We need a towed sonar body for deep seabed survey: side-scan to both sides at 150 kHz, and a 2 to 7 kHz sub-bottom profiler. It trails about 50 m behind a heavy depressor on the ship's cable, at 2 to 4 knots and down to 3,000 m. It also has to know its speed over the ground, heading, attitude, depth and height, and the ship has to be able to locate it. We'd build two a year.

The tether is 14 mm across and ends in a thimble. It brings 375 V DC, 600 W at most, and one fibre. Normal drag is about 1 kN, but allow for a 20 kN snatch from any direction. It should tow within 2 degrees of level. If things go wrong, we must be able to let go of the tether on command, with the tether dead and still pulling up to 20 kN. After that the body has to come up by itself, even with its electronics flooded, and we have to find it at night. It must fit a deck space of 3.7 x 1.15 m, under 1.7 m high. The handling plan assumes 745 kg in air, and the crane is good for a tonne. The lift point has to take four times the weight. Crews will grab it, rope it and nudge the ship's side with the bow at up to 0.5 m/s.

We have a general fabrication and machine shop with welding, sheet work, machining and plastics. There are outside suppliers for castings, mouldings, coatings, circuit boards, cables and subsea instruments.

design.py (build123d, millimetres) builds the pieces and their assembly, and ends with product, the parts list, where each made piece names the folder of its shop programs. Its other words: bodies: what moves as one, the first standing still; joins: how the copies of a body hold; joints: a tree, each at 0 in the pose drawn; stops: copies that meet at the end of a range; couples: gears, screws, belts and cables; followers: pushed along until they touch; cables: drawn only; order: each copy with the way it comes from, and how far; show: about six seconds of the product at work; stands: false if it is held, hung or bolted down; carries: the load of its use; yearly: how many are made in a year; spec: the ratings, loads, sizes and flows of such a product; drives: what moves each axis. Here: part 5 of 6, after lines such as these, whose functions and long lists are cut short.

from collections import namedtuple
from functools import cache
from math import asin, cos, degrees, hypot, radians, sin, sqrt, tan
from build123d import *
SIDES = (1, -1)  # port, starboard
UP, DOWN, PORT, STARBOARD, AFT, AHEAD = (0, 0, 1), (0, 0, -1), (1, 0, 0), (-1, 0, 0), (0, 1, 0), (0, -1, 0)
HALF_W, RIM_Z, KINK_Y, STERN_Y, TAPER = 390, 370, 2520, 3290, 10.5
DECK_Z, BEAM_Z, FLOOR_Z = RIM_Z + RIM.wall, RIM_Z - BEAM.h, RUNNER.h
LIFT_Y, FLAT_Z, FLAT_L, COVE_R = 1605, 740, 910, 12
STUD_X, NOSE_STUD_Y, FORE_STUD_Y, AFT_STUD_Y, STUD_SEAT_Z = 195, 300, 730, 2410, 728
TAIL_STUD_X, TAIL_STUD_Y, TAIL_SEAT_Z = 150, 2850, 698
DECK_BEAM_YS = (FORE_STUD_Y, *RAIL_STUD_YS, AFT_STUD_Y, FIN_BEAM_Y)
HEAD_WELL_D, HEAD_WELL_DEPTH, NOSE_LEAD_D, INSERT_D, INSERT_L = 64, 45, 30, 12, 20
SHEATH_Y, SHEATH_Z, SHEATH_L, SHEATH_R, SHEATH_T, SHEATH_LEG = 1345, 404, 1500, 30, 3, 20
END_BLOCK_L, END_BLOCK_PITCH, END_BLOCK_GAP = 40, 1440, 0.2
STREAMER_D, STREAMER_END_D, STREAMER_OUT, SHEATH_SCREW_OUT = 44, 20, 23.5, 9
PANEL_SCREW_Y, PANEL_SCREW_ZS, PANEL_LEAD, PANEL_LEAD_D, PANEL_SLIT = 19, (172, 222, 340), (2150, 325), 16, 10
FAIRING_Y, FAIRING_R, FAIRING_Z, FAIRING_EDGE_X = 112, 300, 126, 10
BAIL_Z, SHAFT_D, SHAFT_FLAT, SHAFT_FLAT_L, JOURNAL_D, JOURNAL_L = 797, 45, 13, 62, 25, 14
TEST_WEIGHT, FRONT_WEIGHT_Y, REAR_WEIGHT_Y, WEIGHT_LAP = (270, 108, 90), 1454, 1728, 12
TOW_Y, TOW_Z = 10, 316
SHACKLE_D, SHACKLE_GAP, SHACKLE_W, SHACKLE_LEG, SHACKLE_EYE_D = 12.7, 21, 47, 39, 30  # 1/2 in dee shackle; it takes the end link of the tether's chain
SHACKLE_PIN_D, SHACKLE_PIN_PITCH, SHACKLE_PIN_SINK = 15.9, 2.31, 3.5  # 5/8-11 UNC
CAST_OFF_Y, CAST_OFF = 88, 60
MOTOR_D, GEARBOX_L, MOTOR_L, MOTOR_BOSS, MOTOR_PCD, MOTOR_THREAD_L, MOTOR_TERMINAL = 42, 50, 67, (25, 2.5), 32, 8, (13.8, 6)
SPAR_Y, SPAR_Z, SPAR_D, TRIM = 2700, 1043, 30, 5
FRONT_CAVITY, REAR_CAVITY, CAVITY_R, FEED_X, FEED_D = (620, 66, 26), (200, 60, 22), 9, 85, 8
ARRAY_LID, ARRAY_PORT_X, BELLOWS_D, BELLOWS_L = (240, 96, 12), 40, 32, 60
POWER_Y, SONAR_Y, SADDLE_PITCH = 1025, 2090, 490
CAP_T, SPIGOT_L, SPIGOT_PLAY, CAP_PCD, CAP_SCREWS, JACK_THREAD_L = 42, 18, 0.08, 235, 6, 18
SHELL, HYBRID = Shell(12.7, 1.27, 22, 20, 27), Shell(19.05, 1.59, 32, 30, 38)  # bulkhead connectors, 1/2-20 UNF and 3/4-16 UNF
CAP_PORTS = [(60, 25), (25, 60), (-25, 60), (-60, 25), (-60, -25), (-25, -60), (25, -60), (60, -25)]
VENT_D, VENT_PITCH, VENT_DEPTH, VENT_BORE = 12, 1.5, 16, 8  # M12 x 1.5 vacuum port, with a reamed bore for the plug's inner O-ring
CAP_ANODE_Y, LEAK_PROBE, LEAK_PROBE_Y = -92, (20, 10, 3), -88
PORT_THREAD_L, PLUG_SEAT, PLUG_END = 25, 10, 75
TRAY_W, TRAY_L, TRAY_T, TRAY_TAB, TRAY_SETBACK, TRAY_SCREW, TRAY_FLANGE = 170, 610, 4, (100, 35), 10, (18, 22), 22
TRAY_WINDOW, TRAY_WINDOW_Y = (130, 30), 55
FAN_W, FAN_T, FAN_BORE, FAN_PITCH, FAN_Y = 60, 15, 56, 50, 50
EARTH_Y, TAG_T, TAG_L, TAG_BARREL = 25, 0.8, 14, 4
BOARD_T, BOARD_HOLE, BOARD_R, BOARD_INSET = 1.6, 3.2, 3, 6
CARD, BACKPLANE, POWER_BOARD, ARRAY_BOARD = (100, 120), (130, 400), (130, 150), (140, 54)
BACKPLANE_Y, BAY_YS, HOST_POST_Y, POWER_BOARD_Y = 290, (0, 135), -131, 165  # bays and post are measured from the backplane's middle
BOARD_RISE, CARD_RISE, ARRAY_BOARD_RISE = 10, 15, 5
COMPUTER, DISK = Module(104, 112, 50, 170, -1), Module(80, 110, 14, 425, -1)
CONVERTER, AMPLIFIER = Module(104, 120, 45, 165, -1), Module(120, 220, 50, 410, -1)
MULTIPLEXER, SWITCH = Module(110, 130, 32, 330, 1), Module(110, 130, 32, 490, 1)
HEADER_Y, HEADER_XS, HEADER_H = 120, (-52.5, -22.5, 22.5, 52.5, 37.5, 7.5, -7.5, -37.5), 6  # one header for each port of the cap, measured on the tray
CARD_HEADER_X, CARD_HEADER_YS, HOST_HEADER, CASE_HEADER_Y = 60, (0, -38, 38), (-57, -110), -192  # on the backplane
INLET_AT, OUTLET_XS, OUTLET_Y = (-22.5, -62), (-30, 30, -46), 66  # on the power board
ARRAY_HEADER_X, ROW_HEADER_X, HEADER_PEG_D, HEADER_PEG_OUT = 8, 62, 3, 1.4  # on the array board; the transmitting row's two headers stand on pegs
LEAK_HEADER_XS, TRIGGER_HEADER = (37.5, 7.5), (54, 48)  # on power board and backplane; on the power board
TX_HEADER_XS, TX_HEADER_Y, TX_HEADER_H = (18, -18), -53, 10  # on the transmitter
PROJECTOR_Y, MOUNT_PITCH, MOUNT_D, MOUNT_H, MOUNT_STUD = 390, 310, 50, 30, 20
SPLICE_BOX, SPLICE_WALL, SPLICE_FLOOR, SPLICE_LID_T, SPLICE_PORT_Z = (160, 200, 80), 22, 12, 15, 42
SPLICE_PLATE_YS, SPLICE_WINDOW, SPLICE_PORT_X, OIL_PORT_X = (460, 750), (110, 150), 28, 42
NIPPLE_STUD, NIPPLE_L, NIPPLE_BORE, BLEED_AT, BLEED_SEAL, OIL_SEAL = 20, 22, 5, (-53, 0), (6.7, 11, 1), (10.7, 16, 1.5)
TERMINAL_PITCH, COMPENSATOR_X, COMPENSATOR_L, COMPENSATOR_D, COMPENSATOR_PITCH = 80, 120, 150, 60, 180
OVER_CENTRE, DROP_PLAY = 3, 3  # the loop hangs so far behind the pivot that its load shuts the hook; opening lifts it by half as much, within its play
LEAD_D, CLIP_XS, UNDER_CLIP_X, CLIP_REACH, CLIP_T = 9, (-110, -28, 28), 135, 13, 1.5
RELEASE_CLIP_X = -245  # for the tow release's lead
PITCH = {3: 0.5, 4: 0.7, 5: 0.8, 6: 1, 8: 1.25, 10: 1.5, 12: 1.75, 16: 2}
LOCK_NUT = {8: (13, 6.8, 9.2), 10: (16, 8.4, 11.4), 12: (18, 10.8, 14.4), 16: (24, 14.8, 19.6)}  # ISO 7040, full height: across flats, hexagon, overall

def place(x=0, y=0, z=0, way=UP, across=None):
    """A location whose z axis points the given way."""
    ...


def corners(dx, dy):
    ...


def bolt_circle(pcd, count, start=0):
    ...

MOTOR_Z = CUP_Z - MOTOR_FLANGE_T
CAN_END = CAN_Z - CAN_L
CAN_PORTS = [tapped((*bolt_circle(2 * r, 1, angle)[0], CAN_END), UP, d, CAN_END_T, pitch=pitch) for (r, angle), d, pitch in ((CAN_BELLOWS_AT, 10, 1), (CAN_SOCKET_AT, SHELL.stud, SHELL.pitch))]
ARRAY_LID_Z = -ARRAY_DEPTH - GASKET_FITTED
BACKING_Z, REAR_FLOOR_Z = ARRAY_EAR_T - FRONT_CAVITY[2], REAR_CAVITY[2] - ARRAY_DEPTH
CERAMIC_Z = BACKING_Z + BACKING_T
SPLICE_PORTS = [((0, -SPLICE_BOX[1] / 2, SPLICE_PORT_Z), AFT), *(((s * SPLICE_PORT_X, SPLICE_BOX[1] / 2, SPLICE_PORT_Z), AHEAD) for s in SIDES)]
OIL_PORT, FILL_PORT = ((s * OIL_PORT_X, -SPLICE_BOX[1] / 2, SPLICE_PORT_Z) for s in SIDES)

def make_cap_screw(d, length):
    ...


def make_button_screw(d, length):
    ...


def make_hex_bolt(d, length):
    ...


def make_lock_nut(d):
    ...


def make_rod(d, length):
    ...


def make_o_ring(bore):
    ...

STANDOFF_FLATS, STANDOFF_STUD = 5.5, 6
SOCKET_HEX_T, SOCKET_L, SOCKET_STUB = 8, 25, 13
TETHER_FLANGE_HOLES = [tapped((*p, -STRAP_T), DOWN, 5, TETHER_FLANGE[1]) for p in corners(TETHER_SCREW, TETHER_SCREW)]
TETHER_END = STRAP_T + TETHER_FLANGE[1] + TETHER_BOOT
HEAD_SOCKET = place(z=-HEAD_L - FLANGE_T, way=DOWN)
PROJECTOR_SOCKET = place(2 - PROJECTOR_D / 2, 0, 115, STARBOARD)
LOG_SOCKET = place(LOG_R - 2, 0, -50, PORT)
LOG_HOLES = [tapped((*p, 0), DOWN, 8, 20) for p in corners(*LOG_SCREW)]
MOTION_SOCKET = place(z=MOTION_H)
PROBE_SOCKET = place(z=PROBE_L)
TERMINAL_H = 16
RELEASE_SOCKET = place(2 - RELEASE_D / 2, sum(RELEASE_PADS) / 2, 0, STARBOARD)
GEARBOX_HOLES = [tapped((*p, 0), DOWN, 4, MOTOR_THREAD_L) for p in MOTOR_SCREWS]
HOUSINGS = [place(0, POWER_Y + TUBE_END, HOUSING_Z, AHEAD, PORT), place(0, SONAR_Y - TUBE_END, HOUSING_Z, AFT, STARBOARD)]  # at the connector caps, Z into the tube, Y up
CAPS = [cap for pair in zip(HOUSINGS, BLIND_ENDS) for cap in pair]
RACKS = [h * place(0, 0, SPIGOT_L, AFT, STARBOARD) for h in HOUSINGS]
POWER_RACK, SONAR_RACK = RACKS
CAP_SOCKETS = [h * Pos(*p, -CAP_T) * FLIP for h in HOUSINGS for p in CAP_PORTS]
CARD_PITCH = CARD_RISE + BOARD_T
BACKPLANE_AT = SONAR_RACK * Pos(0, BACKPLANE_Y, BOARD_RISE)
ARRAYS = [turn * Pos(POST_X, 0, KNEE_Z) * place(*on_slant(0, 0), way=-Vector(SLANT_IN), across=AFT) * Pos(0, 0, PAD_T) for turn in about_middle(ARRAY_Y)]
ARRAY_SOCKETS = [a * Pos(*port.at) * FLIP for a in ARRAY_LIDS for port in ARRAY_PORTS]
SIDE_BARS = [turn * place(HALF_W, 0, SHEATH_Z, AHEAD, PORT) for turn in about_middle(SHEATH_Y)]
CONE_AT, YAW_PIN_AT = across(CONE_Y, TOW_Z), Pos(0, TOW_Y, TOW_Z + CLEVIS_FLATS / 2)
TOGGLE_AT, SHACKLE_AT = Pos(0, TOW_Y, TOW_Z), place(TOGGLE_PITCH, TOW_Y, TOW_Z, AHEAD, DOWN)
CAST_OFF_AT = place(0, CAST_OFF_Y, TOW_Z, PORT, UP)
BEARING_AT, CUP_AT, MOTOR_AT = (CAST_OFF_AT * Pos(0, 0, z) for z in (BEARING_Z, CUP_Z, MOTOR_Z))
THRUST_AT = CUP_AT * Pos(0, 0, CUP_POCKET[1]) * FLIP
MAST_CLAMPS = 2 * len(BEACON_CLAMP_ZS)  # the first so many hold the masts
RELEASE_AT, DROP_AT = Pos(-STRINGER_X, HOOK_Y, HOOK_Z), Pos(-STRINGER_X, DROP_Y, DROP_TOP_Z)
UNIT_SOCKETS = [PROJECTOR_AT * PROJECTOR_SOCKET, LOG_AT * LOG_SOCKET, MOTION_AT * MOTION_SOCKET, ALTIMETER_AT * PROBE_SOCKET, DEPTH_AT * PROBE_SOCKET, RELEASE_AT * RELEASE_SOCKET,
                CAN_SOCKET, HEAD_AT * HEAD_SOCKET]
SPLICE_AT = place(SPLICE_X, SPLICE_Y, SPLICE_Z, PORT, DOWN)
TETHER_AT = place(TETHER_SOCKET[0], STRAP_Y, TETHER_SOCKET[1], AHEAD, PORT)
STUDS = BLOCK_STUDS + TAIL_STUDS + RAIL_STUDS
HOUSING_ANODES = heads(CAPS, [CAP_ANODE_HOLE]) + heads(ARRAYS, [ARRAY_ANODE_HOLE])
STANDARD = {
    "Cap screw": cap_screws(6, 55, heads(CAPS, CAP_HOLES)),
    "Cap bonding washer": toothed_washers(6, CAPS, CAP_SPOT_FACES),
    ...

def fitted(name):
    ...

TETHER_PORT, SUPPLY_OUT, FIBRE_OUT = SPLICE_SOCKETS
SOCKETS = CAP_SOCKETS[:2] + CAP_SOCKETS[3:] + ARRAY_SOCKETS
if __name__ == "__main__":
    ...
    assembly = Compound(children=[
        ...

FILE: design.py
        *fitted("Lid bonding washer"),  # Lid bonding washer
        *fitted("Array bush"),  # Array bush
        *fitted("Array washer"),  # Array washer
        *fitted("Array spring washer"),  # Array spring washer
        *fitted("Array bolt"),  # Array bolt
        *fitted("Array nut"),  # Array nut
        *fitted("Array dowel"),  # Array dowel
        *fitted("Dowel"),  # Dowel
        *fitted("Housing anode screw"),  # Housing anode screw
        *fitted("Mount nut"),  # Mount nut
        *fitted("Projector screw"),  # Projector screw
        *fitted("Projector nut"),  # Projector nut
        *fitted("Log bush"),  # Log bush
        *fitted("Log washer"),  # Log washer
        *fitted("Log spring washer"),  # Log spring washer
        *fitted("Log screw"),  # Log screw
        *fitted("Motion sensor screw"),  # Motion sensor screw
        *fitted("Release bolt"),  # Release bolt
        *fitted("Release nut"),  # Release nut
        *fitted("Guide sleeve"),  # Guide sleeve
        *fitted("Guide washer"),  # Guide washer
        *fitted("Guide screw"),  # Guide screw
        *fitted("Ballast bolt"),  # Ballast bolt
        *fitted("Tail ballast bolt"),  # Tail ballast bolt
        *fitted("Ballast nut"),  # Ballast nut
        *fitted("Anode bolt"),  # Anode bolt
        *fitted("Floor nut"),  # Floor nut
        *fitted("Cheek nut"),  # Cheek nut
        *fitted("Anode nut"),  # Anode nut
        *fitted("Terminal screw"),  # Terminal screw
        *fitted("Splice lid washer"),  # Splice lid washer
        *fitted("Splice lid screw"),  # Splice lid screw
        *fitted("Bleed screw"),  # Bleed screw
        *fitted("Tether screw"),  # Tether screw
        *fitted("Splice foot screw"),  # Splice foot screw
        *fitted("Compensator screw"),  # Compensator screw
        *fitted("Clip screw"),  # Clip screw
        *fitted("Sheath screw"),  # Sheath screw
        *fitted("Side bar sleeve"),  # Side bar sleeve
        *fitted("Side bar washer"),  # Side bar washer
        *fitted("Side bar screw"),  # Side bar screw
        *fitted("Rim washer"),  # Rim washer
        *fitted("Rim bolt"),  # Rim bolt
        *fitted("Yaw bush"),  # Yaw bush
        *fitted("Yaw circlip"),  # Yaw circlip
        *fitted("Tow bush"),  # Tow bush
        *fitted("Barrel screw"),  # Barrel screw
        *fitted("Barrel washer"),  # Barrel washer
        *fitted("Pin key"),  # Pin key
        *fitted("Spindle set screw"),  # Spindle set screw
        *fitted("Spindle circlip"),  # Spindle circlip
        *fitted("Motor screw"),  # Motor screw
        *fitted("Motor dowel"),  # Motor dowel
        *fitted("Can O-ring"),  # Can O-ring
        *fitted("Fin bolt"),  # Fin bolt
        *fitted("Fin nut"),  # Fin nut
        *fitted("Block stud"),  # Block stud
        *fitted("Tail stud"),  # Tail stud
        *fitted("Rail stud"),  # Rail stud
        *fitted("Stud washer"),  # Stud washer
        *fitted("Stud nut"),  # Stud nut
        *fitted("Rail washer"),  # Rail washer
        *fitted("Beam nut"),  # Beam nut
        *fitted("Bracket screw"),  # Bracket screw
        *fitted("Tie screw"),  # Tie screw
        *fitted("Tip screw"),  # Tip screw
        *fitted("Trim washer"),  # Trim washer
        *fitted("Trim bolt"),  # Trim bolt
        *fitted("Trim nut"),  # Trim nut
        *fitted("Fin clamp screw"),  # Fin clamp screw
        *fitted("Hanger screw"),  # Hanger screw
        *fitted("Clamp screw"),  # Clamp screw
        *fitted("Flange washer"),  # Flange washer
        *fitted("Flange bolt"),  # Flange bolt
        *fitted("Head screw"),  # Head screw
        *fitted("Panel washer"),  # Panel washer
        *fitted("Panel screw"),  # Panel screw
        *fitted("Bumper washer"),  # Bumper washer
        *fitted("Bumper screw"),  # Bumper screw
    ])


# ================================================================ what it is made of
STAINLESS, TITANIUM, ALLOY, SHEET_ALLOY, ACETAL = "stainless steel 316", "titanium grade 2", "aluminium 6061-T6", "aluminium 5052-H32", "acetal (POM)"
ORANGE, PALE_GREY, DARK_GREY = "#f0500c", "#a9b6ae", "#3c3f42"


def made(material, finish, *names):
    return {name: {"folder": name.lower().replace(" ", "_"), "material": material, "finish": finish} for name in names}


def bought(name, material, finish, grams, threads=()):
    return {"bought": name, "material": material, "finish": finish, "grams": grams, **({"threads": list(threads)} if threads else {})}


def xyz(vector):
    return [round(v, 3) + 0.0 for v in vector]


def on(where, x=0, y=0, z=0):
    return (where * Pos(x, y, z)).position


def thread(male, d, start, end, pitch=None, where=Location()):
    return {"male": male, "d": d, "pitch": pitch or PITCH[d], "from": xyz(on(where, z=start)), "to": xyz(on(where, z=end))}


def barrel(where=Location(), shell=SHELL):
    """The thread that a plug's locking sleeve screws on to."""
    return thread(True, shell.barrel, SOCKET_HEX_T, SOCKET_L, 1.5, where)


def connector(name, grams, stud, shell=SHELL):
    return bought(f"{name}, 700 bar, keyed, with face seal", STAINLESS, "stainless steel", grams, [thread(True, shell.stud, 0, -stud, shell.pitch), barrel(shell=shell)])


def locking_plug(name, finish, grams, shell=SHELL):
    return bought(name, ACETAL, finish, grams, [thread(False, shell.barrel, PLUG_SEAT, SOCKET_L, 1.5)])


def threads_in(holes):
    return [thread(False, hole.d, 0, hole.depth, where=place(*hole.at, way=hole.into)) for hole in holes]


def standoff(length):
    threads = [thread(True, 3, 0, -STANDOFF_STUD), thread(False, 3, length, length - min(STANDOFF_STUD, length - 1))]
    return bought(f"brass board pillar M3, {length} long, with stud", "brass C360", "brass", 0.2 * length, threads)


def standard(part):
    if part.make is make_o_ring:
        return {"bought": part.name, "material": "rubber NBR", "finish": "black rubber"}
    if part.name.startswith("glass"):
        return {"bought": part.name, "material": "phenolic laminate", "finish": "#7a5a32 plastic"}
    if part.name.startswith("dog-point"):
        d, length, _, dog_l = part.sizes
        return {"bought": part.name, "material": STAINLESS, "finish": "stainless steel", "threads": [thread(True, d, 0, dog_l - length)]}
    if part.make is make_lock_nut:
        d, = part.sizes
        return {"bought": part.name, "material": STAINLESS, "finish": "stainless steel", "threads": [thread(False, d, 0, LOCK_NUT[d][1])]}
    return {"bought": part.name, "material": STAINLESS, "finish": "stainless steel"}


FRAME_PIECES = ("Runner", "Stay", "Bow floor bar", "Floor bar", "Left knee", "Right knee", "Left post", "Right post", "Rib", "Bow rim", "Port rim", "Port quarter", "Stern rim",
                "Starboard quarter", "Starboard rim", "Bow beam", "Deck beam", "Tail beam", "Stringer", "Fin cheek", "Bow web", "Tow plate", "Tow socket", "Fairing strap", "Splice plate",
                "Log plate", "Sensor shelf", "Sensor hanger", "Guide post", "Guide plate", "Foam peg", "Handle", "Ring", "Aft ring", "Ballast bar", "Tow strut", "Port bow brace", "Starboard bow brace")
RELEASE = "acoustic release actuator, 3,000 m, with its own cells, 40 W motor and self-locking 600:1 worm gear, 25 N m, and a second output of 24 V 4 A"
GEAR_MOTOR, CAST_OFF_PULL = "planetary gear motor 42 mm, 24 V, 60 rpm, 5 N m", 5200
THRUST_BEARING = "thrust ball bearing 51101, 12 x 26 x 9"
PIECES = {
    **made(STAINLESS, "stainless steel", *FRAME_PIECES, "Rail", "Lift bracket", "Bail shaft", "Bail bow", "Tow toggle", "Yaw pin", "Tow head", "Spar", "Trim pin", "Projector plate"),
    **made("foam", f"{ORANGE} paint", "Nose block", "Fore block", "Mid block", "Aft block", "Port tail block", "Starboard tail block"),
    **made("foam", "white plastic", "Array backing"),
    **made("phenolic laminate", "#7a5a32 plastic", "Block sleeve", "Tail sleeve", "Rail sleeve"),
    **made("phenolic laminate", "#7a5a32 plastic", "Array pad", "Log pad"),
    **made("PVC", "#55565a plastic", "Nose flange"),
    **made("TPU", "#4f5222 plastic", "Bumper", "Bumper return"),
    **made("TPU", "black plastic", "Saddle", "Hoop"),
    **made("ABS", "#8f9c98 plastic", "Port bow fairing", "Starboard bow fairing", "Mid panel", "Aft panel"),
    **made("PVC", f"{ORANGE} plastic", "Fin", "Beacon fin"),
    **made("PVC", f"{PALE_GREY} plastic", "Tailplane"),
    **made(ACETAL, "white plastic", "Trim bush", "Clamp base", "Clamp cap", "Guide disc"),
    **made(ACETAL, "black plastic", "Hydrophone block", "Splice box", "Guide pin"),
    **made("acrylic", "clear", "Splice lid"),
    **made("rubber NBR", "black rubber", "Array gasket", "Splice gasket"),
    **made(SHEET_ALLOY, "aluminium", "Hydrophone sheath", "Power tray", "Sonar tray"),
    **made(ALLOY, "dark grey anodised aluminium", "Array housing", "Array lid", "Housing tube", "Connector cap", "Blind cap"),
    **made("mild steel S235", f"{DARK_GREY} paint", "Drop weight", "Weight loop"),
    **made("FR4", "green plastic", "Power board", "Backplane", "Receiver board", "Acquisition board", "Transmitter board", "Array board"),
    **made(STAINLESS, "stainless steel", "Beam sleeve", "Stringer sleeve", "Tip washer", "Brace", "Cradle lug", "Cradle", "Trim link", "Tie bar", "Ballast plate"),
    **made(STAINLESS, "dark grey stainless steel", "Tow cheek"),  # hot-rolled plate, left as rolled
    **made(STAINLESS, "stainless steel", "Tow release barrel"),
    **made("stainless steel 17-4PH", "stainless steel", "Tow release spindle"),  # the bar is bought aged, H1150
    **made(STAINLESS, "stainless steel", "Motor flange"),
    **made("phosphor bronze", "bronze", "Tow release pin"),
    **made(ACETAL, "black plastic", "Motor can"),
    **made(ACETAL, "white plastic", "Mast clamp base", "Mast clamp cap"),
    **made(STAINLESS, "stainless steel", "Thrust cup"),
    "Array window": bought("two-part acoustic polyurethane potting resin", "TPU", "black plastic", 620),
    "Nose transducer": bought("acoustic positioning responder, 3,000 m, 24 V 12 W, 5 V trigger input, with guard", TITANIUM, "black plastic", 1200, [barrel(HEAD_SOCKET)]),
    "Projector": bought("sub-bottom projector 2 to 7 kHz, 3,000 m, 2 kW pulse", "rubber", "black rubber", 32000, [barrel(PROJECTOR_SOCKET)]),
    "Hydrophone": bought("eight-element hydrophone array in oil-filled hose, 1.4 m, 5 V 0.1 W", "TPU", "black plastic", 3000),
    "Ceramic rows": bought("diced piezoceramic module, 11 rows of 100 elements, 150 kHz, 11 nF a row", "ceramic", "#c9c4b0 plastic", 2400),
    "Doppler log": bought("Doppler velocity log 600 kHz, 3,000 m, 24 V 20 W, with its own anode", ALLOY, "#1d3f7a paint", 16000, [barrel(LOG_SOCKET), *threads_in(LOG_HOLES)]),
    "Motion sensor": bought("attitude and heading sensor, 3,000 m, 24 V 8 W", TITANIUM, "titanium", 3200, [barrel(MOTION_SOCKET)]),
    "Altimeter": bought("echo altimeter 200 kHz, 3,000 m, 24 V 2 W", TITANIUM, "black plastic", 700, [barrel(PROBE_SOCKET)]),
    "Depth sensor": bought("quartz depth sensor 0.01 %, 400 bar, 24 V 0.5 W", TITANIUM, "titanium", 500, [barrel(PROBE_SOCKET)]),
    "Strobe": bought("recovery strobe, 3,000 m, with its own cells and pressure switch", TITANIUM, "titanium", 600),
    "Radio beacon": bought("VHF recovery beacon, 3,000 m, with its own cells and pressure switch", TITANIUM, "titanium", 600),
    "Release body": bought(RELEASE, STAINLESS, "#d9b310 paint", 10000, [barrel(RELEASE_SOCKET)]),
    "Release hook": bought(RELEASE, STAINLESS, "stainless steel", 310),
    "Shackle": bought("forged dee shackle 1/2 in, stainless 17-4PH, 20 kN working load", STAINLESS, "stainless steel", 210,
                      [thread(False, SHACKLE_PIN_D, -SHACKLE_GAP / 2, -SHACKLE_W / 2, SHACKLE_PIN_PITCH)]),
    "Shackle pin": bought("countersunk socket pin 5/8 UNC of the dee shackle, stainless 17-4PH", STAINLESS, "stainless steel", 75,
                          [thread(True, SHACKLE_PIN_D, -SHACKLE_GAP / 2, -SHACKLE_W / 2, SHACKLE_PIN_PITCH)]),
    "Release gearbox": bought(GEAR_MOTOR, "steel and zinc", "steel", 350, threads_in(GEARBOX_HOLES)),
    "Release motor": bought(GEAR_MOTOR, "zinc steel", "grey zinc steel", 340),
    "Release motor shaft": bought(GEAR_MOTOR, "steel C45", "steel", 11.8),
    "Bearing inner ring": {"bought": "BEARING 6001", "material": "bearing steel 100Cr6", "finish": "steel"},
    "Bearing outer ring": {"bought": "BEARING 6001", "material": "bearing steel 100Cr6", "finish": "steel"},
    "Thrust bearing housing washer": bought(THRUST_BEARING, "bearing steel 100Cr6", "ground steel", 8.1),
    "Thrust bearing balls": bought(THRUST_BEARING, "bearing steel 100Cr6 balls in a pressed steel cage", "bright steel", 5.5),
    "Thrust bearing shaft washer": bought(THRUST_BEARING, "bearing steel 100Cr6", "ground steel", 8.4),
    "Shaft seal": bought("rotary shaft seal 12 x 22 x 7, type A, nbr", "rubber", "black rubber", 4.1),
    "Converter": bought("isolated DC converter 375 V to 48 V 6 A and 24 V 12 A, with input fuse", ALLOY, "black anodised aluminium", 800),
    "Profiler amplifier": bought("sonar power amplifier 2 to 7 kHz, 48 V 5 A, with storage capacitors, stored sweep and 5 V trigger input", ALLOY, "black anodised aluminium", 1900),
    "Fibre multiplexer": bought("single-fibre Ethernet multiplexer, 24 V 8 W", "FR4", "green plastic", 300),
    "Network switch": bought("Ethernet switch with five RS-232 ports, 24 V 6 W", ALLOY, "aluminium", 400),
    "Computer": bought("stackable computer with FPGA controller and bus interface, 5 V 10 W", "FR4", "green plastic", 450),
    "Disk": bought("solid-state disk 2.5 inch on carrier, 5 V 2 W", ALLOY, "aluminium", 120),
    "Compensator": bought("rolling-diaphragm oil compensator 0.25 l, 0.5 bar, with compression fitting", ACETAL, "black plastic", 700),
    "Terminal strip": bought("six-way terminal strip 600 V 10 A, with fibre splice holder", "PA6", "white plastic", 40),
    "Oil nipple": bought("compression fitting M10 x 1 for 8 mm tube, with nut and ferrule", STAINLESS, "stainless steel", 30, [thread(True, 10, 0, -NIPPLE_STUD, 1)]),
    "Fill valve": bought("self-sealing oil fill coupling M10 x 1, with cap", STAINLESS, "stainless steel", 35, [thread(True, 10, 0, -NIPPLE_STUD, 1)]),
    "Oil seal": bought("bonded seal M10, 10.7 x 16 x 1.5, nitrile", STAINLESS, "stainless steel", 1),
    # The inserts have 2 to 16 contacts, as each lead needs; they are not told apart
    "Bulkhead connector": connector("wet-mate bulkhead connector 1/2-20 UNF, up to 16 contacts, 600 V", 85, SOCKET_STUB),
    "Splice connector": connector("wet-mate bulkhead connector 1/2-20 UNF with 22 mm stud, 3 contacts, 600 V", 95, SPLICE_WALL),
    "Fibre connector": connector("dry-mate optical bulkhead connector 1/2-20 UNF, one single-mode fibre", 95, SPLICE_WALL),
    "Hybrid connector": connector("dry-mate hybrid bulkhead connector 3/4-16 UNF, 3 contacts 600 V and one fibre", 220, SPLICE_WALL, HYBRID),
    # Its shell insulates, so that the earth core doesn't couple the aluminium housings to the stainless frame
    "Tether socket": bought("pressure-balanced breakaway hybrid flange receptacle, 3 contacts 600 V and one fibre, parts at 150 N, glass-epoxy shell, moulded on its lead",
                            "phenolic laminate", "black plastic", 160, threads_in(TETHER_FLANGE_HOLES)),
    "Bellows": bought("screw-in bellows oil compensator 30 ml, M10 x 1, with face seal", ACETAL, "black plastic", 60, [thread(True, 10, 0, -ARRAY_LID[2], 1)]),
    "Bleed seal": bought("bonded seal M6, 6.7 x 11 x 1, nitrile", STAINLESS, "stainless steel", 0.4),
    "Fan": bought("axial fan 60 x 60 x 15, 24 V 2 W", "PBT-GF30", "black plastic", 35),
    "Earth tag": bought("crimped ring terminal M4", "copper", "tin", 0.9),
    "Grommet": bought("split push-in grommet for a 9 mm lead, hole 16, panel 4", "rubber CR", "black rubber", 1.6),
    "Lead plug": locking_plug("wet-mate plug with locking sleeve, moulded on its lead", "#b3221a plastic", 55),
    "Fibre plug": locking_plug("dry-mate optical plug with locking sleeve, moulded on its lead", "#1d3f7a plastic", 55),
    "Hybrid plug": locking_plug("dry-mate hybrid plug with locking sleeve, moulded on its lead", "black plastic", 110, HYBRID),
    "Dummy plug": bought("push-on sealing cap, neoprene", "rubber CR", "black rubber", 30),
    "Lead clip": bought("P-clip for 9 mm cable, nylon", "PA6", "black plastic", 1.5),
    "Vent plug": bought("subsea vent and vacuum plug M12 x 1.5 with face and bore O-rings, 700 bar outside", ALLOY, "black anodised aluminium", 13, [thread(True, VENT_D, 0, -12, VENT_PITCH)]),
    "Leak probe": bought("self-adhesive water leak probe with two-core lead", "FR4", "green plastic", 2),
    "Foam insert": bought("bonded threaded insert M6 x 20, 12 across", STAINLESS, "stainless steel", 14, [thread(False, 6, INSERT_L, 0)]),
    "Rubber mount": bought("rubber buffer mount 50 x 30 M10, two stainless studs", "rubber CR", "black rubber", 150,
                           [thread(True, 10, 0, -MOUNT_STUD), thread(True, 10, MOUNT_H, MOUNT_H + MOUNT_STUD)]),
    "Trim weight": bought("lead trim plate 2.1 kg", "lead", "#6b6e73 paint", 2100),
    "Anode": bought("zinc disc anode 60 x 20", "zinc", "zinc", 320),
    "Housing anode": bought("zinc disc anode 40 x 12", "zinc", "zinc", 85),
    "Array standoff": standoff(ARRAY_BOARD_RISE),
    "Board standoff": standoff(BOARD_RISE),
    "Card standoff": standoff(CARD_RISE),
    "Test weight": {**bought("cast-iron test weight 20 kg", "cast iron", "#6e2417 paint", 20000), "prop": True},
    **{name: standard(part) for name, part in STANDARD.items()},
}


def some(name, *numbers):
    return [f"{name}-{n}" for n in numbers]


def first(name, count, after=0):
    return some(name, *range(after + 1, after + count + 1))


def each(how, firsts, seconds):
    """Joins every one of the first to every one of the second."""
    return [[a, b, how] for a in firsts for b in seconds]


def paired(how, firsts, seconds):
    return [[a, b, how] for a, b in zip(firsts, seconds)]


# ================================================================ joins
FLOOR_BARS, DECK_BEAMS = ["Bow floor bar-1", *first("Floor bar", 2), "Ballast bar-1"], first("Deck beam", len(DECK_BEAM_YS))
BEAM_AT = {NOSE_STUD_Y: "Bow beam-1", **dict(zip(DECK_BEAM_YS, DECK_BEAMS)), TAIL_STUD_Y: "Tail beam-1"}
RIM_RING = ["Bow rim-1", "Port rim-1", "Port quarter-1", "Stern rim-1", "Starboard quarter-1", "Starboard rim-1"]
SIDE_RIMS, QUARTERS = ["Port rim-1", "Starboard rim-1"], ["Port quarter-1", "Starboard quarter-1"]
SIDE_POSTS = [["Left post-1", "Right post-2"], ["Right post-1", "Left post-2"]]
SIDE_KNEES = [[post.replace("post", "knee") for post in side] for side in SIDE_POSTS]
SIDE_RIBS, TOW_CHEEKS = [some("Rib", 1, 3, 5), some("Rib", 2, 4, 6)], first("Tow cheek", 2)

WELDS = [
    *each("weld", first("Runner", 2), FLOOR_BARS), *paired("weld", first("Runner", 2), first("Stay", 2)), *each("weld", first("Stay", 2), ["Tail beam-1"]),
    *paired("weld", RIM_RING, RIM_RING[1:] + RIM_RING[:1]), *each("weld", SIDE_RIMS, ["Bow beam-1", *DECK_BEAMS[:-1]]), *each("weld", QUARTERS, [DECK_BEAMS[-1], "Tail beam-1"]),
    *(join for k in (0, 1) for join in (*each("weld", [f"Runner-{k + 1}"], SIDE_KNEES[k] + SIDE_RIBS[k]), *paired("weld", SIDE_KNEES[k], SIDE_POSTS[k]),
                                        *each("weld", [SIDE_RIMS[k]], SIDE_POSTS[k] + SIDE_RIBS[k] + some("Handle", k + 1, k + 3)), *paired("weld", SIDE_POSTS[k], [f"Ring-{k + 1}", f"Aft ring-{k + 1}"]))),
    *each("weld", first("Stringer", 2), DECK_BEAMS[1:3]), *each("weld", first("Fin cheek", 2), [DECK_BEAMS[-1], "Tail beam-1", "Stern rim-1"]),
    *each("weld", TOW_CHEEKS, ["Bow rim-1", "Bow web-1", "Tow plate-1", "Fairing strap-1", "Bow beam-1"]),
    *each("weld", ["Bow web-1"], ["Bow rim-1", "Left post-1", "Right post-1", "Tow plate-1", "Tow socket-1"]), ["Tow socket-1", "Fairing strap-1", "weld"],
    *each("weld", ["Splice plate-1"], ["Runner-1", DECK_BEAMS[0]]),
    *each("weld", ["Port bow brace-1"], ["Runner-1", "Splice plate-1"]), *each("weld", ["Starboard bow brace-1"], ["Runner-2", DECK_BEAMS[0]]),
    *each("weld", first("Tow strut", 2), ["Bow beam-1"]), *paired("weld", first("Tow strut", 2), TOW_CHEEKS),
    *each("weld", ["Log plate-1"], [DECK_BEAMS[-1], "Tail beam-1"]), *each("weld", ["Sensor shelf-1"], ["Runner-1", "Cradle lug-3"]),
    *paired("weld", first("Cradle lug", 8), 4 * first("Runner", 2)), *paired("weld", first("Brace", 4), some("Runner", 1, 2, 2, 1)), *paired("weld", first("Brace", 4), some("Deck beam", 2, 2, 3, 3)),
    ["Sensor hanger-1", "Stringer-1", "weld"], *each("weld", first("Guide post", 2), ["Stringer-2", "Guide plate-1"]), *paired("weld", first("Foam peg", 2), first("Stringer", 2)),
    *paired("weld", first("Beam sleeve", len(STUDS)), [BEAM_AT[y] for _, y, _ in STUDS]), *each("weld", first("Stringer sleeve", 2), ["Stringer-2"]),
    ["Bail bow-1", "Bail shaft-1", "weld"], ["Weight loop-1", "Drop weight-1", "weld"],
]
SLEEVES = {"Nose block-1": some("Block sleeve", 1, 2), "Fore block-1": some("Block sleeve", 3, 4) + some("Rail sleeve", 1, 2), "Aft block-1": some("Block sleeve", 5, 6) + some("Rail sleeve", 3, 4),
           "Port tail block-1": ["Tail sleeve-1"], "Starboard tail block-1": ["Tail sleeve-2"]}
JOINS = [
    *WELDS,
    *(join for block, sleeves in SLEEVES.items() for join in each("glue", sleeves, [block])), *each("glue", [*first("Foam insert", 4), "Beacon fin-1"], ["Nose block-1"]),
    *paired("glue", first("Array backing", 2), first("Array housing", 2)), *paired("glue", first("Ceramic rows", 2), first("Array backing", 2)),
    *paired("glue", first("Array window", 2), first("Array housing", 2)),
    *paired("glue", first("Leak probe", 2), first("Connector cap", 2)),
    *paired("press", first("Array dowel", 4), some("Rib", 3, 1, 2, 4)), *each("press", first("Dowel", 2), ["Sensor shelf-1"]),
    *each("press", ["Tow bush-1", *first("Yaw bush", 2)], ["Tow toggle-1"]), ["Yaw pin-1", "Tow head-1", "press"], *each("press", ["Shaft seal-1", "Motor dowel-1"], ["Tow release barrel-1"]),
    ["Motor dowel-2", "Thrust cup-1", "press"],
    *paired("snap", first("Grommet", 2), first("Aft panel", 2)), ["Dummy plug-1", "Tether socket-1", "snap"],
    ["Yaw circlip-1", "Yaw pin-1", "snap"], ["Spindle circlip-1", "Tow release spindle-1", "snap"],
    *paired("clamp", first("Mast clamp cap", MAST_CLAMPS) + first("Clamp cap", 2), ["Strobe-1", "Radio beacon-1"] * 2 + ["Depth sensor-1", "Altimeter-1"]),
    *paired("rests", some("Test weight", 2, 6, 6, 7, 7), some("Test weight", 1, 3, 4, 4, 5)),
]

# ================================================================ joints
YAW_RANGE, PITCH_RANGE, BAIL_RANGE, HOOK_OPEN, DROP, LET_GO = [-2.4, 182.4], [-32.7, 153.4], [-84.7, 84.7], 90, 250, 200
BODIES = {
    "hull": ["Runner-1"],
    "tow head": ["Tow head-1", "Yaw pin-1", "Yaw circlip-1"],
    "yaw toggle": ["Tow toggle-1", "Tow bush-1", *first("Yaw bush", 2)],
    "shackle": ["Shackle-1", "Shackle pin-1"],
    "tether pin": ["Tow release pin-1"],
    "spindle": ["Tow release spindle-1", "Release motor shaft-1", *first("Spindle set screw", 2), "Bearing inner ring-1", "Spindle circlip-1", "Thrust bearing shaft washer-1"],
    "thrust cage": ["Thrust bearing balls-1"],
    "bail": ["Bail shaft-1", "Bail bow-1"],
    "tailplane": ["Spar-1", "Trim pin-1", "Trim bolt-1", "Trim nut-1", *first("Trim link", 2), *first("Trim washer", 2), *first("Tailplane", 2), *first("Tip washer", 2), *first("Tip screw", 2)],
    "hook": ["Release hook-1"],
    "drop weight": ["Drop weight-1", "Weight loop-1"],
    "front test weights": first("Test weight", 2),
    "rear test weights": first("Test weight", 5, 2),
}
JOINTS = [
    {"name": "let go", "type": "slide", "on": "hull", "moves": "tow head", "at": xyz(CONE_AT.position), "axis": AHEAD, "range": [0, LET_GO], "after": {"cast off": CAST_OFF}, "comes_out": True},
    {"name": "tow yaw", "type": "hinge", "on": "tow head", "moves": "yaw toggle", "at": [0, TOW_Y, TOW_Z], "axis": DOWN, "range": YAW_RANGE, "holds_by": "load"},
    {"name": "tow pitch", "type": "hinge", "on": "yaw toggle", "moves": "shackle", "at": xyz(SHACKLE_AT.position), "axis": AHEAD, "range": PITCH_RANGE, "after": {"tow yaw": 90}, "holds_by": "load"},
    {"name": "cast off", "type": "slide", "on": "hull", "moves": "tether pin", "at": xyz(CAST_OFF_AT.position), "axis": STARBOARD, "range": [0, CAST_OFF]},
    {"name": "spindle", "type": "hinge", "on": "hull", "moves": "spindle", "at": xyz(BEARING_AT.position), "axis": PORT},
    {"name": "thrust cage", "type": "hinge", "on": "hull", "moves": "thrust cage", "at": xyz(THRUST_AT.position), "axis": PORT},
    {"name": "lift bail", "type": "hinge", "on": "hull", "moves": "bail", "at": [0, LIFT_Y, BAIL_Z], "axis": PORT, "range": BAIL_RANGE, "holds_by": "load"},
    {"name": "trim", "type": "hinge", "on": "hull", "moves": "tailplane", "at": [0, SPAR_Y, SPAR_Z], "axis": PORT, "range": [-2 * TRIM, 0], "holds_by": ["Trim link-1", "Fin-1"]},
    {"name": "release", "type": "hinge", "on": "hull", "moves": "hook", "at": xyz(RELEASE_AT.position), "axis": PORT, "range": [0, HOOK_OPEN]},
    {"name": "drop", "type": "slide", "on": "hull", "moves": "drop weight", "at": xyz(DROP_AT.position), "axis": DOWN, "range": [-DROP_PLAY, DROP], "comes_out": True},
    *({"name": name, "type": "slide", "on": "hull", "moves": name, "at": [0, y, FLAT_Z], "axis": UP, "range": [0, 400], "loose": True}
      for name, y in (("front test weights", FRONT_WEIGHT_Y), ("rear test weights", REAR_WEIGHT_Y))),
]
STOPS = [
    {"joint": "let go", "at": 0, "between": ["Tow head-1", "Tow socket-1"]},
    *({"joint": "tow yaw", "at": end, "between": ["Tow toggle-1", "Tow head-1"]} for end in YAW_RANGE),
    *({"joint": "tow pitch", "at": end, "between": ["Shackle-1", stop]} for end, stop in zip(PITCH_RANGE, ("Tow head-1", "Bumper-1"))),
    *({"joint": "cast off", "at": end, "between": ["Tow release pin-1", "Pin key-1"]} for end in (0, CAST_OFF)),
    *({"joint": "trim", "at": end, "between": ["Trim pin-1", "Fin-1"]} for end in (-2 * TRIM, 0)),
    *({"joint": "lift bail", "at": end, "between": ["Bail bow-1", tie]} for end, tie in zip(BAIL_RANGE, first("Tie bar", 2))),
    *({"joint": "release", "at": end, "between": ["Release hook-1", "Release body-1"]} for end in (0, HOOK_OPEN)),
    {"joint": "drop", "at": -DROP_PLAY, "between": ["Drop weight-1", "Guide plate-1"]},
]

# ================================================================ leads and wires
BEND, WIRE_D, LOOM_D, EARTH_D, FAN_WIRE_D, HOSE_D = 3.4, 3, 2.5, 2, 1.5, 8  # a bend's radius is so many diameters; each wire and loom holds all its cores
LINK_LOOP = 75  # the lead between the housings hangs in a loop so deep
SERVICE_LOOP = (26, 92, 22, 15.5)  # round an array's rear cavity: its near and far end, half width, and height over the floor
MOTOR_LOOPS, MOTOR_LOOP_PITCH = {1: (40, 8), -1: (20, 11)}, 3.5  # coiled behind the tow release's motor: each wire's diameter and corners, six to a turn
CLIP_Z, UNDER_CLIP_Z, GAP_Y = RIM_Z + CLIP_T + LEAD_D / 2, BEAM_Z - CLIP_T - LEAD_D / 2, (POWER_Y + SONAR_Y) / 2


def run(corners, d=LEAD_D, finish="black rubber", where=Location()):
    """A cable along these corners, each of them rounded."""
    points = [on(where, *p) for p in corners]
    ways = [(b - a).normalized() for a, b in zip(points, points[1:])]
    through = [(points[0], ways[0])]
    for corner, before, after in zip(points[1:], ways, ways[1:]):
        setback = BEND * d * tan(radians(before.get_angle(after)) / 2)
        through += [(corner - before * setback, before), (corner + after * setback, after)]
    through.append((points[-1], ways[-1]))
    return {"d": d, "finish": finish, "through": [["hull", xyz(p), xyz(way)] for p, way in through]}


def leaving(socket, straight=36):
    return [on(socket, z=PLUG_END), on(socket, z=PLUG_END + straight)]


def lead(start, corners, end, straights=(36, 36)):
    """A moulded lead between the plugs on two sockets."""
    return run([*leaving(start, straights[0]), *corners, *leaving(end, straights[1])[::-1]])


(ALTIMETER_PORT, SUPPLY_PORT, FIBRE_PORT, NOSE_PORT, PROJECTOR_PORT, LINK_OUT, LOG_PORT, DEPTH_PORT,
 STARBOARD_HYDROPHONE, STARBOARD_RX, MOTION_PORT, PORT_HYDROPHONE, PORT_RX, PORT_TX, LINK_IN, STARBOARD_TX) = CAP_SOCKETS
PROJECTOR_PLUG, LOG_PLUG, MOTION_PLUG, ALTIMETER_PLUG, DEPTH_PLUG, RELEASE_PLUG, CAN_PLUG, NOSE_PLUG = UNIT_SOCKETS


def over_beam(x):
    """Through the clip on the beam, and on to the gap between the housings."""
    return [(x, 1080, CLIP_Z), (x, 1513, CLIP_Z)]


def hydrophone_lead(side, port):
    x, end = side * (HALF_W + STREAMER_OUT), SHEATH_Y + (END_BLOCK_PITCH + END_BLOCK_L) / 2 + 5
    y, z = PANEL_LEAD
    return run([(x, end, SHEATH_Z), (x, y - 15, SHEATH_Z), (side * 420, y, z), (side * 230, y, z),
                (side * UNDER_CLIP_X, 2090, UNDER_CLIP_Z), (side * UNDER_CLIP_X, 1900, UNDER_CLIP_Z), (side * 110, 1602, 285), *leaving(port)[::-1]])


def tow_release_lead():
    """From the motor's can under the bow fairing, and along the beams to the acoustic release."""
    x, under = RELEASE_CLIP_X, FAIRING_Z - LEAD_D
    return lead(CAN_PLUG, [leaving(CAN_PLUG)[1] + Vector(10, 30, -80), (x, 115, under), (x, 215, under), (x, 235, UNDER_CLIP_Z), (x, 1400, UNDER_CLIP_Z), leaving(RELEASE_PLUG)[1] - Vector(0, 80, 0)], RELEASE_PLUG)


LEADS = [
    run([on(TETHER_AT, z=-TETHER_END), on(TETHER_AT, z=-TETHER_END - 45), (170, 265, 200), *leaving(TETHER_PORT, 60)[::-1]]),
    lead(SUPPLY_OUT, [(170, 950, 335), *over_beam(CLIP_XS[2])], SUPPLY_PORT, (95, 36)),
    lead(FIBRE_OUT, [(170, 850, 350), (CLIP_XS[1], 960, CLIP_Z), *over_beam(CLIP_XS[1])], FIBRE_PORT, (45, 36)),
    lead(NOSE_PLUG, [(CLIP_XS[0], 430, 445), (CLIP_XS[0], 900, 445), *over_beam(CLIP_XS[0])], NOSE_PORT, (255, 36)),
    lead(PROJECTOR_PLUG, [(-219, 480, 250), (-UNDER_CLIP_X, 640, UNDER_CLIP_Z), (-UNDER_CLIP_X, 1330, UNDER_CLIP_Z), (-125, 1500, 295), (-115, 1513, 170)], PROJECTOR_PORT),
    lead(LOG_PLUG, [(209, 2590, 264), (CLIP_XS[2], 2490, 305), (CLIP_XS[2], 2485, CLIP_Z), (CLIP_XS[2], GAP_Y, CLIP_Z), (0, GAP_Y, 270), (0, GAP_Y, 190)], LOG_PORT, (36, 70)),
    lead(ALTIMETER_PLUG, [(85, 1513, 325)], ALTIMETER_PORT, (45, 36)),
    lead(DEPTH_PLUG, [(250, 1490, 325), (250, 1490, 215), (130, 1490, 195)], DEPTH_PORT, (45, 62)),
    lead(LINK_OUT, [leaving(port)[1] - Vector(0, 0, LINK_LOOP) for port in (LINK_OUT, LINK_IN)], LINK_IN),
    lead(MOTION_PLUG, [], MOTION_PORT, (50, 58)),
    lead(ARRAY_SOCKETS[0], [(172, 1320, 235), (105, 1480, 222), (100, 1560, 205)], PORT_RX),
    lead(ARRAY_SOCKETS[1], [(150, 1250, 258), (135, 1440, 250), (104, 1475, 120), (90, 1560, 95)], PORT_TX),
    lead(ARRAY_SOCKETS[2], [(-150, 1250, 258), (-142, 1545, 255)], STARBOARD_RX),
    lead(ARRAY_SOCKETS[3], [(-172, 1320, 232), (-140, 1555, 225)], STARBOARD_TX),
    hydrophone_lead(1, PORT_HYDROPHONE),
    hydrophone_lead(-1, STARBOARD_HYDROPHONE),
    tow_release_lead(),
    run([(COMPENSATOR_X, -COMPENSATOR_L / 2 - 8, SPLICE_PORT_Z), (COMPENSATOR_X, -160, SPLICE_PORT_Z), (OIL_PORT_X, -160, SPLICE_PORT_Z), (OIL_PORT_X, OIL_PORT[1] - OIL_SEAL[2] - NIPPLE_L, SPLICE_PORT_Z)],
        HOSE_D, "clear", SPLICE_AT),
]


def from_port(k, straight=20, stud=SOCKET_STUB):
    """A bulkhead connector's wires, on the tray."""
    x, z = CAP_PORTS[k]
    return [(-x, stud - CAP_T - SPIGOT_L, z), (-x, straight, z)]


def to_header(k):
    """Wires of the lower ports rise through the tray's window."""
    x, z = HEADER_XS[k], CAP_PORTS[k][1]
    rise = [(x, TRAY_WINDOW_Y, z), (x, TRAY_WINDOW_Y, 42)] if z < 0 else []
    return [*from_port(k), *rise, (x, HEADER_Y, 42), (x, HEADER_Y, BOARD_RISE + BOARD_T + HEADER_H)]


def to_transmitter(k, x):
    """A screened pair that passes over the cards, clear of the backplane and its receiving rows."""
    y, top = BACKPLANE_Y + BAY_YS[1] + TX_HEADER_Y, BOARD_RISE + 3 * CARD_PITCH + BOARD_T + TX_HEADER_H
    return [*from_port(k), (HEADER_XS[k], TRAY_WINDOW_Y - 6, CAP_PORTS[k][1]), (HEADER_XS[k], TRAY_WINDOW_Y - 6, 70), (x, HEADER_Y, top + 14), (x, y, top + 14), (x, y, top)]


def leak_wire(x):
    y = TRAY_WINDOW_Y + 10
    return [(0, LEAK_PROBE[2], LEAK_PROBE_Y), (0, y, LEAK_PROBE_Y), (x, y, -40), (x, y, 30), (x, HEADER_Y, 30), (x, HEADER_Y, BOARD_RISE + BOARD_T + HEADER_H)]


def face_of(module, end, x, z):
    """A terminal on a module's near (-1) or far (1) end."""
    return (x, module.y + end * (module.l / 2 - 1), z)


def card_loom(bay, tier):
    y, dy, z = BAY_YS[bay], CARD_HEADER_YS[tier], (tier + 1) * CARD_PITCH + BOARD_T + 2.5
    return run([(CARD[0] / 2, y, z), (CARD_HEADER_X + 4 * bool(dy), y, z), *[(CARD_HEADER_X, y + dy, 22 + 3 * tier)] * bool(dy), (CARD_HEADER_X, y + dy, BOARD_T + HEADER_H)], LOOM_D, "grey plastic", BACKPLANE_AT)


def array_wires(array, end):
    """From the rows through a feed hole to the board, and from the board in a loop 200 long to the connector, so that the lid can lie beside the housing while it is plugged."""
    top, (near, far, side, height) = REAR_FLOOR_Z - ARRAY_BOARD_RISE - BOARD_T - 2.5, SERVICE_LOOP
    rows = [(end * FEED_X, 0, CERAMIC_Z), (end * FEED_X, 0, top), (end * (ROW_HEADER_X + 6), 0, top)]
    loop = [(end * x, y, REAR_FLOOR_Z - height) for x, y in ((near, side), (far, side), (far, -side), (ARRAY_PORT_X, -side), (ARRAY_PORT_X, 0))]
    out = [(end * (ARRAY_HEADER_X + 6), 0, top), (end * near, 0, top), *loop, (end * ARRAY_PORT_X, 0, ARRAY_LID_Z - ARRAY_LID[2] + SOCKET_STUB)]
    return [run(rows, 2, "grey plastic", array), run(out, 2, "grey plastic", array)]


BOARD_TOP, INLET_X, INLET_Y, OUTLET_ROW = BOARD_RISE + BOARD_T, INLET_AT[0], POWER_BOARD_Y + INLET_AT[1], POWER_BOARD_Y + OUTLET_Y
TRIGGER_X, TRIGGER_Y = TRIGGER_HEADER[0], POWER_BOARD_Y + TRIGGER_HEADER[1]
POWER_WIRES = [
    ([*from_port(1), (-28, TRAY_WINDOW_Y - 8, 60), (-28, TRAY_WINDOW_Y - 8, -30), face_of(CONVERTER, -1, -28, -30)], "red plastic"),
    ([*from_port(2, stud=SPLICE_WALL), (22, 235, 60), (22, 300, 55), (22, 300, MULTIPLEXER.h)], "yellow plastic"),
    ([*from_port(4), (60, 245, -25), (35, 275, -25), face_of(AMPLIFIER, -1, 35, -25)], "blue plastic"),
    *((to_header(k), "grey plastic") for k in (0, 3, 5, 6, 7)),
    ([face_of(CONVERTER, -1, -18, -16), (-18, TRAY_WINDOW_Y + 8, -16), (INLET_X, TRAY_WINDOW_Y + 8, BOARD_TOP + 4), (INLET_X, INLET_Y - 5, BOARD_TOP + 4)], "red plastic"),
    ([face_of(CONVERTER, 1, -20, -20), face_of(AMPLIFIER, -1, -20, -20)], "red plastic"),
    ([(OUTLET_XS[0], OUTLET_ROW, BOARD_TOP + HEADER_H), (OUTLET_XS[0], OUTLET_ROW, 50), (OUTLET_XS[0], 290, 50), (OUTLET_XS[0], 290, MULTIPLEXER.h)], "red plastic"),
    ([(OUTLET_XS[1], OUTLET_ROW, BOARD_TOP + HEADER_H), (OUTLET_XS[1], OUTLET_ROW, 48), (OUTLET_XS[1], 450, 48), (OUTLET_XS[1], 450, SWITCH.h)], "grey plastic"),
    ([face_of(MULTIPLEXER, 1, 0, MULTIPLEXER.h - 1), face_of(SWITCH, -1, 0, MULTIPLEXER.h - 1)], "blue plastic"),
    ([face_of(SWITCH, 1, 30, 15), (30, 585, 15), (92, 585, 15), (92, 585, -30), (30, 560, -30), face_of(AMPLIFIER, 1, 30, -30)], "blue plastic"),
    ([(TRIGGER_X, TRIGGER_Y, BOARD_TOP + HEADER_H), (TRIGGER_X, TRIGGER_Y, 30), (91, TRIGGER_Y, 30), (91, 240, -34), (44, 270, -36), face_of(AMPLIFIER, -1, 44, -36)], "white plastic"),
]
HOST_X, HOST_Y = HOST_HEADER[0], BACKPLANE_Y + HOST_HEADER[1]
SONAR_WIRES = [
    *(to_header(k) for k in (0, 1, 2, 3, 4, 6)),
    *(to_transmitter(k, x) for k, x in zip((5, 7), TX_HEADER_XS)),
    [(HOST_X, HOST_Y, BOARD_TOP + HEADER_H), (HOST_X, HOST_Y, 32), (-90, HOST_Y, 32), (-90, HOST_Y, -30), (24 - COMPUTER.w / 2, HOST_Y, -30)],
    [(0, COMPUTER.y + COMPUTER.l / 2 - 13, -12), face_of(DISK, -1, 0, -12)],
]
TAG_END, EARTH_Z, CASE_Y = (0, (TAG_BARREL + TAG_T) / 2, EARTH_Y + TAG_L), CAP_PORTS[1][1] - 3, BACKPLANE_Y + CASE_HEADER_Y
EARTH_WIRES = [  # the tether's earth core on the power housing's cap; the backplane's ground on the sonar housing's
    [*((x, y, EARTH_Z) for x, y, _ in from_port(1, 14)), (0, 20, EARTH_Z), (0, TAG_END[1], EARTH_Z - 4), TAG_END],
    [TAG_END, (0, TAG_END[1], EARTH_Z), (0, CASE_Y, EARTH_Z), (0, CASE_Y, BOARD_TOP + HEADER_H)],
]
FAN_WIRES = [([(OUTLET_XS[2] + k, OUTLET_ROW, BOARD_TOP + HEADER_H), (OUTLET_XS[2] + k, OUTLET_ROW, FAN_Y), (OUTLET_XS[2] + k, TRAY_L - FAN_T / 2 - k, FAN_Y), (-FAN_W / 2, TRAY_L - FAN_T / 2 - k, FAN_Y)], finish)
             for k, finish in ((-1, "red plastic"), (1, "black plastic"))]
TERMINAL_TOP = SPLICE_FLOOR + TERMINAL_H


def motor_wire(side):
    """From a terminal of the tow release's motor to the connector in its can; its service loop reaches out through the port, and takes the twist of screwing in."""
    (x, y, _), terminal, floor = CAN_PORTS[1].at, MOTOR_Z - GEARBOX_L - MOTOR_L - MOTOR_TERMINAL[1], CAN_END + SOCKET_STUB
    (d, corners), middle = MOTOR_LOOPS[side], (terminal + floor) / 2
    start, end, turn = (side * MOTOR_TERMINAL[0], 0), (x - 2 * side, y), bolt_circle(d, 6, 60 if side > 0 else 240)
    loop = [(*turn[k % 6], middle + MOTOR_LOOP_PITCH * ((corners - 1) / 2 - k) / 6) for k in range(corners)]
    return [(*start, terminal), (*start, middle), *loop, (*end, middle), (*end, floor)]


WIRES = [
    *(run(corners, WIRE_D, finish, POWER_RACK) for corners, finish in POWER_WIRES),
    *(run(corners, WIRE_D, "grey plastic", SONAR_RACK) for corners in SONAR_WIRES),
    *(run(corners, FAN_WIRE_D, finish, POWER_RACK) for corners, finish in FAN_WIRES),
    *(run(corners, EARTH_D, "green plastic", rack) for corners, rack in zip(EARTH_WIRES, RACKS)),
    *(run(leak_wire(x), FAN_WIRE_D, "white plastic", rack) for x, rack in zip(LEAK_HEADER_XS, RACKS)),
    *(run(motor_wire(side), FAN_WIRE_D, finish, CAST_OFF_AT) for side, finish in zip(SIDES, ("red plastic", "black plastic"))),
    *(card_loom(bay, tier) for bay in (0, 1) for tier in range(3)),
    *(wire for array in ARRAYS for end in SIDES for wire in array_wires(array, end)),
    *(run([(x, y + into[1] * SPLICE_WALL, z), (x, -into[1] * 40, z), (x + 5.5 * (x == 0), -into[1] * 5, z), (x + 5.5 * (x == 0), -into[1] * 5, TERMINAL_TOP)], WIRE_D, "red plastic", SPLICE_AT)
      for (x, y, z), into in SPLICE_PORTS),
]


# ================================================================ order of assembly
def put(copies, way=UP, travel=500):
    return {"put": [copies] if isinstance(copies, str) else list(copies), "from": xyz(way), "travel": travel}


def led(copy, *moves):
    """A piece that comes in by several straight moves, given from its place outward."""
    return {"put": [copy], "path": [xyz(move) for move in moves]}


def axially(name, places, numbers=None, travel=60):
    """Steps that bring copies in along their own axes; those that point the same way go in together."""
    ways = {}
    for n in numbers or range(1, len(places) + 1):
        ways.setdefault(tuple(xyz(Plane(places[n - 1]).z_dir)), []).append(f"{name}-{n}")
    return [put(group, way, travel) for way, group in ways.items()]


def fasten(name, numbers=None, travel=None):
    part = STANDARD[name]
    return axially(name, part.places, numbers, travel or (part.sizes[-1] + 10 if part.make in (make_cap_screw, make_button_screw, make_hex_bolt, make_rod) else 30))


def span(after, count):
    return range(after + 1, after + count + 1)


def group(name, *steps):
    return {"group": name, "steps": list(steps)}


FRAME_ORDER = [
    put("Runner-1"), put(FLOOR_BARS, STARBOARD, 600), put("Sensor shelf-1"), put("Runner-2", STARBOARD, 100), put(first("Cradle lug", 8)), put(first("Stay", 2), AFT),
    put(SIDE_KNEES[0] + SIDE_KNEES[1]), put(SIDE_POSTS[0] + SIDE_POSTS[1]), put(first("Rib", 6)), put(first("Brace", 4)),
    put(SIDE_RIMS), put("Bow rim-1"), put(QUARTERS), put("Stern rim-1"), put("Bow web-1", AFT, 130),
    put(["Bow beam-1", *DECK_BEAMS, "Tail beam-1"], PORT, 800), put(first("Stringer", 2), UP, 200), put(first("Foam peg", 2), UP, 100),
    put(first("Beam sleeve", len(STUDS)), UP, 150), put(first("Stringer sleeve", 2), STARBOARD, 80),
    led("Splice plate-1", (0, -60, 0), (200, 0, 0)), put("Port bow brace-1", PORT, 150), put("Starboard bow brace-1", STARBOARD, 150), put("Log plate-1", DOWN, 400),
    put("Sensor hanger-1", DOWN, 400), put(first("Guide post", 2), DOWN, 400), put("Guide plate-1", DOWN, 300), put(first("Fin cheek", 2), UP, 200),
    put(TOW_CHEEKS, DOWN, 150), put("Tow plate-1", AHEAD, 150), put("Fairing strap-1", UP, 450), put("Tow socket-1", AHEAD, 200), put(first("Tow strut", 2), UP, 100),
    *(put([*some("Handle", n, n + 2), f"Ring-{n}", f"Aft ring-{n}"], way, 100) for n, way in ((1, PORT), (2, STARBOARD))),
]


def housing_order(k, rack_steps):
    """The rack is built on its cap, and goes into the tube with it; the housing goes up into the frame on its cradles."""
    out, n = -Plane(HOUSINGS[k]).z_dir, k + 1
    name = ("power", "sonar")[k]
    return [
        group(f"{name} rack", put(f"Connector cap-{n}"), *fasten("Face O-ring", [2 * k + 1]), *fasten("Radial O-ring", [2 * k + 1]), *axially("Bulkhead connector", SOCKETS, span(7 * k, 7 + k)),
              *[put("Fibre connector-1", out, 60)] * (k == 0), put(f"Leak probe-{n}", -out, 30),
              put(f"Earth tag-{n}", -out, 30), *fasten("Earth screw", [n]), put(f"{name.title()} tray-1", -out, 100), *fasten("Tray screw", span(2 * k, 2)),
              put(f"Guide disc-{n}", -out, 100), *fasten("Disc screw", span(2 * k, 2)), *rack_steps),
        group(f"{name} blind cap", put(f"Blind cap-{n}"), *fasten("Face O-ring", [2 * k + 2]), *fasten("Radial O-ring", [2 * k + 2])),
        group(f"{name} housing", put(f"Housing tube-{n}"), put(f"@{name} rack", out, 750), put(f"@{name} blind cap", -out, 60),
              *fasten("Cap bonding washer", span(4 * k, 4)), *fasten("Cap screw", span(12 * k, 12)),
              put(f"Vent plug-{n}", -out, 40), *axially("Housing anode", HOUSING_ANODES, span(2 * k, 2), 30), *fasten("Housing anode screw", span(2 * k, 2)),
              put(first("Saddle", 2, 2 * k), DOWN, 200), put(first("Hoop", 2, 2 * k), UP, 200),
              put(first("Cradle", 2, 2 * k), DOWN, 100), *(step for part in ("washer", "bolt", "nut") for step in fasten(f"Saddle {part}", span(4 * k, 4)))),
        put(f"@{name} housing", DOWN, 400), *fasten("Cradle bolt", span(4 * k, 4)), *fasten("Cradle nut", span(4 * k, 4)),
    ]


POWER_RACK_ORDER = [put("Fan-1", UP, 100), *fasten("Fan screw"), put(["Converter-1", "Profiler amplifier-1"], DOWN, 150), put(["Fibre multiplexer-1", "Network switch-1"], UP, 150), *fasten("Module screw", span(0, 16)),
                    put(first("Board standoff", 4), UP, 30), put("Power board-1", UP, 150), *fasten("Board screw", span(0, 4))]

SONAR_RACK_ORDER = [
    put(["Computer-1", "Disk-1"], DOWN, 150), *fasten("Module screw", span(16, 8)), put(first("Board standoff", 12, 4), UP, 30), put("Backplane-1", UP, 150), *fasten("Board screw", span(4, 4)),
    *(step for tier, cards in enumerate((first("Receiver board", 2), first("Receiver board", 2, 2), ["Acquisition board-1", "Transmitter board-1"]))
      for step in (put(first("Card standoff", 8, 8 * tier), UP, 30), put(cards, UP, 150))),
    *fasten("Board screw", span(8, 8)),
]


def array_order(k):
    """The connectors are screwed into the loose lid; only then are their crimped contacts pushed into the plug housings, and plugged into the board before the lid goes on."""
    out, along, n = Plane(ARRAYS[k]).z_dir, Plane(ARRAYS[k]).x_dir, k + 1
    return [
        group(f"array lid {n}", put(f"Array lid-{n}"), *axially("Bulkhead connector", SOCKETS, span(15 + 2 * k, 2)), put(f"Bellows-{n}", -out, 30)),
        group(f"array {n}", put(f"Array housing-{n}"), put(f"Array backing-{n}", out, 60), put(f"Ceramic rows-{n}", out, 60), {"put": [f"Array window-{n}"], "in_place": "poured"},
              put(first("Array standoff", 4, 4 * k), -out, 40),
              put(f"Array board-{n}", -out, 40), *fasten("Board screw", span(16 + 4 * k, 4)), put(f"Array gasket-{n}", -out, 40), put(f"@array lid {n}", -out, 40),
              *fasten("Lid bonding washer", span(2 * k, 2)), *fasten("Array lid screw", span(8 * k, 8)),
              put(f"Bleed seal-{n + 1}", -out, 30), *fasten("Bleed screw", [n + 1]), put(f"Housing anode-{len(CAPS) + n}", -out, 30), *fasten("Housing anode screw", [len(CAPS) + n])),
        *fasten("Array dowel", span(2 * k, 2)), put(first("Array pad", 2, 2 * k), out, 40), put(f"@array {n}", out, 200),
        *(step for part in ("bush", "washer", "spring washer", "bolt") for step in fasten(f"Array {part}", span(4 * k, 4))),
        *(led(f"Array nut-{4 * k + j + 1}", -20 * out, 130 * end * along, (300 * SIDES[k], 0, 0)) for j, (end, _) in enumerate(corners(1, 1))),
    ]


# Clamps: both bases and their screws first; then the instruments, the caps and their screws
BEACON_ORDER = [put(some("Mast clamp base", 1, 3), PORT, 110), put(some("Mast clamp base", 2, 4), STARBOARD, 110), *fasten("Fin clamp screw", travel=90), put("Strobe-1", PORT, 80),
                put("Radio beacon-1", STARBOARD, 80), put(some("Mast clamp cap", 1, 3), PORT, 60), put(some("Mast clamp cap", 2, 4), STARBOARD, 60), *fasten("Clamp screw", span(0, 8))]
PAST_RIB, FROM_BELOW = ((70, 0, 0), (0, 130, 0), (200, 0, 0)), ((-60, 0, 0), (0, 0, -300))
PROBE_ORDER = [*(led(copy, *way) for copy, way in (("Clamp base-1", PAST_RIB), ("Clamp base-2", FROM_BELOW), ("Hanger screw-1", PAST_RIB), ("Hanger screw-2", FROM_BELOW))),
               led("Depth sensor-1", (12, 0, 0), (0, 0, 400)), put("Altimeter-1", DOWN, 300), led("Clamp cap-1", (50, 0, 0), *PAST_RIB[1:]), led("Clamp cap-2", *FROM_BELOW),
               *(led(screw, *PAST_RIB) for screw in some("Clamp screw", 9, 10)), *(led(screw, *FROM_BELOW) for screw in some("Clamp screw", 11, 12))]


def side_bar_order(k):
    n = k + 1
    ends = [Plane(SIDE_BARS[k]).z_dir * s for s in SIDES]
    return [group(f"hydrophone {n}", put(f"Hydrophone-{n}"), *(put(f"Hydrophone block-{2 * k + j + 1}", way, 80) for j, way in enumerate(ends))),
            put(f"@hydrophone {n}", (SIDES[k], 0, 0), 200), *fasten("Side bar sleeve", span(4 * k, 4), 70), *fasten("Side bar washer", span(4 * k, 4), 70),
            *fasten("Side bar screw", span(4 * k, 4), 70),
            put(f"Hydrophone sheath-{n}", (SIDES[k], 0, 0), 200), *fasten("Sheath screw", span(2 * k, 2))]


def block_order(block, *extra):
    return [group(block[:-2], put(block), put(SLEEVES[block], UP, 450), *extra), put(f"@{block[:-2]}", UP, 1000)]
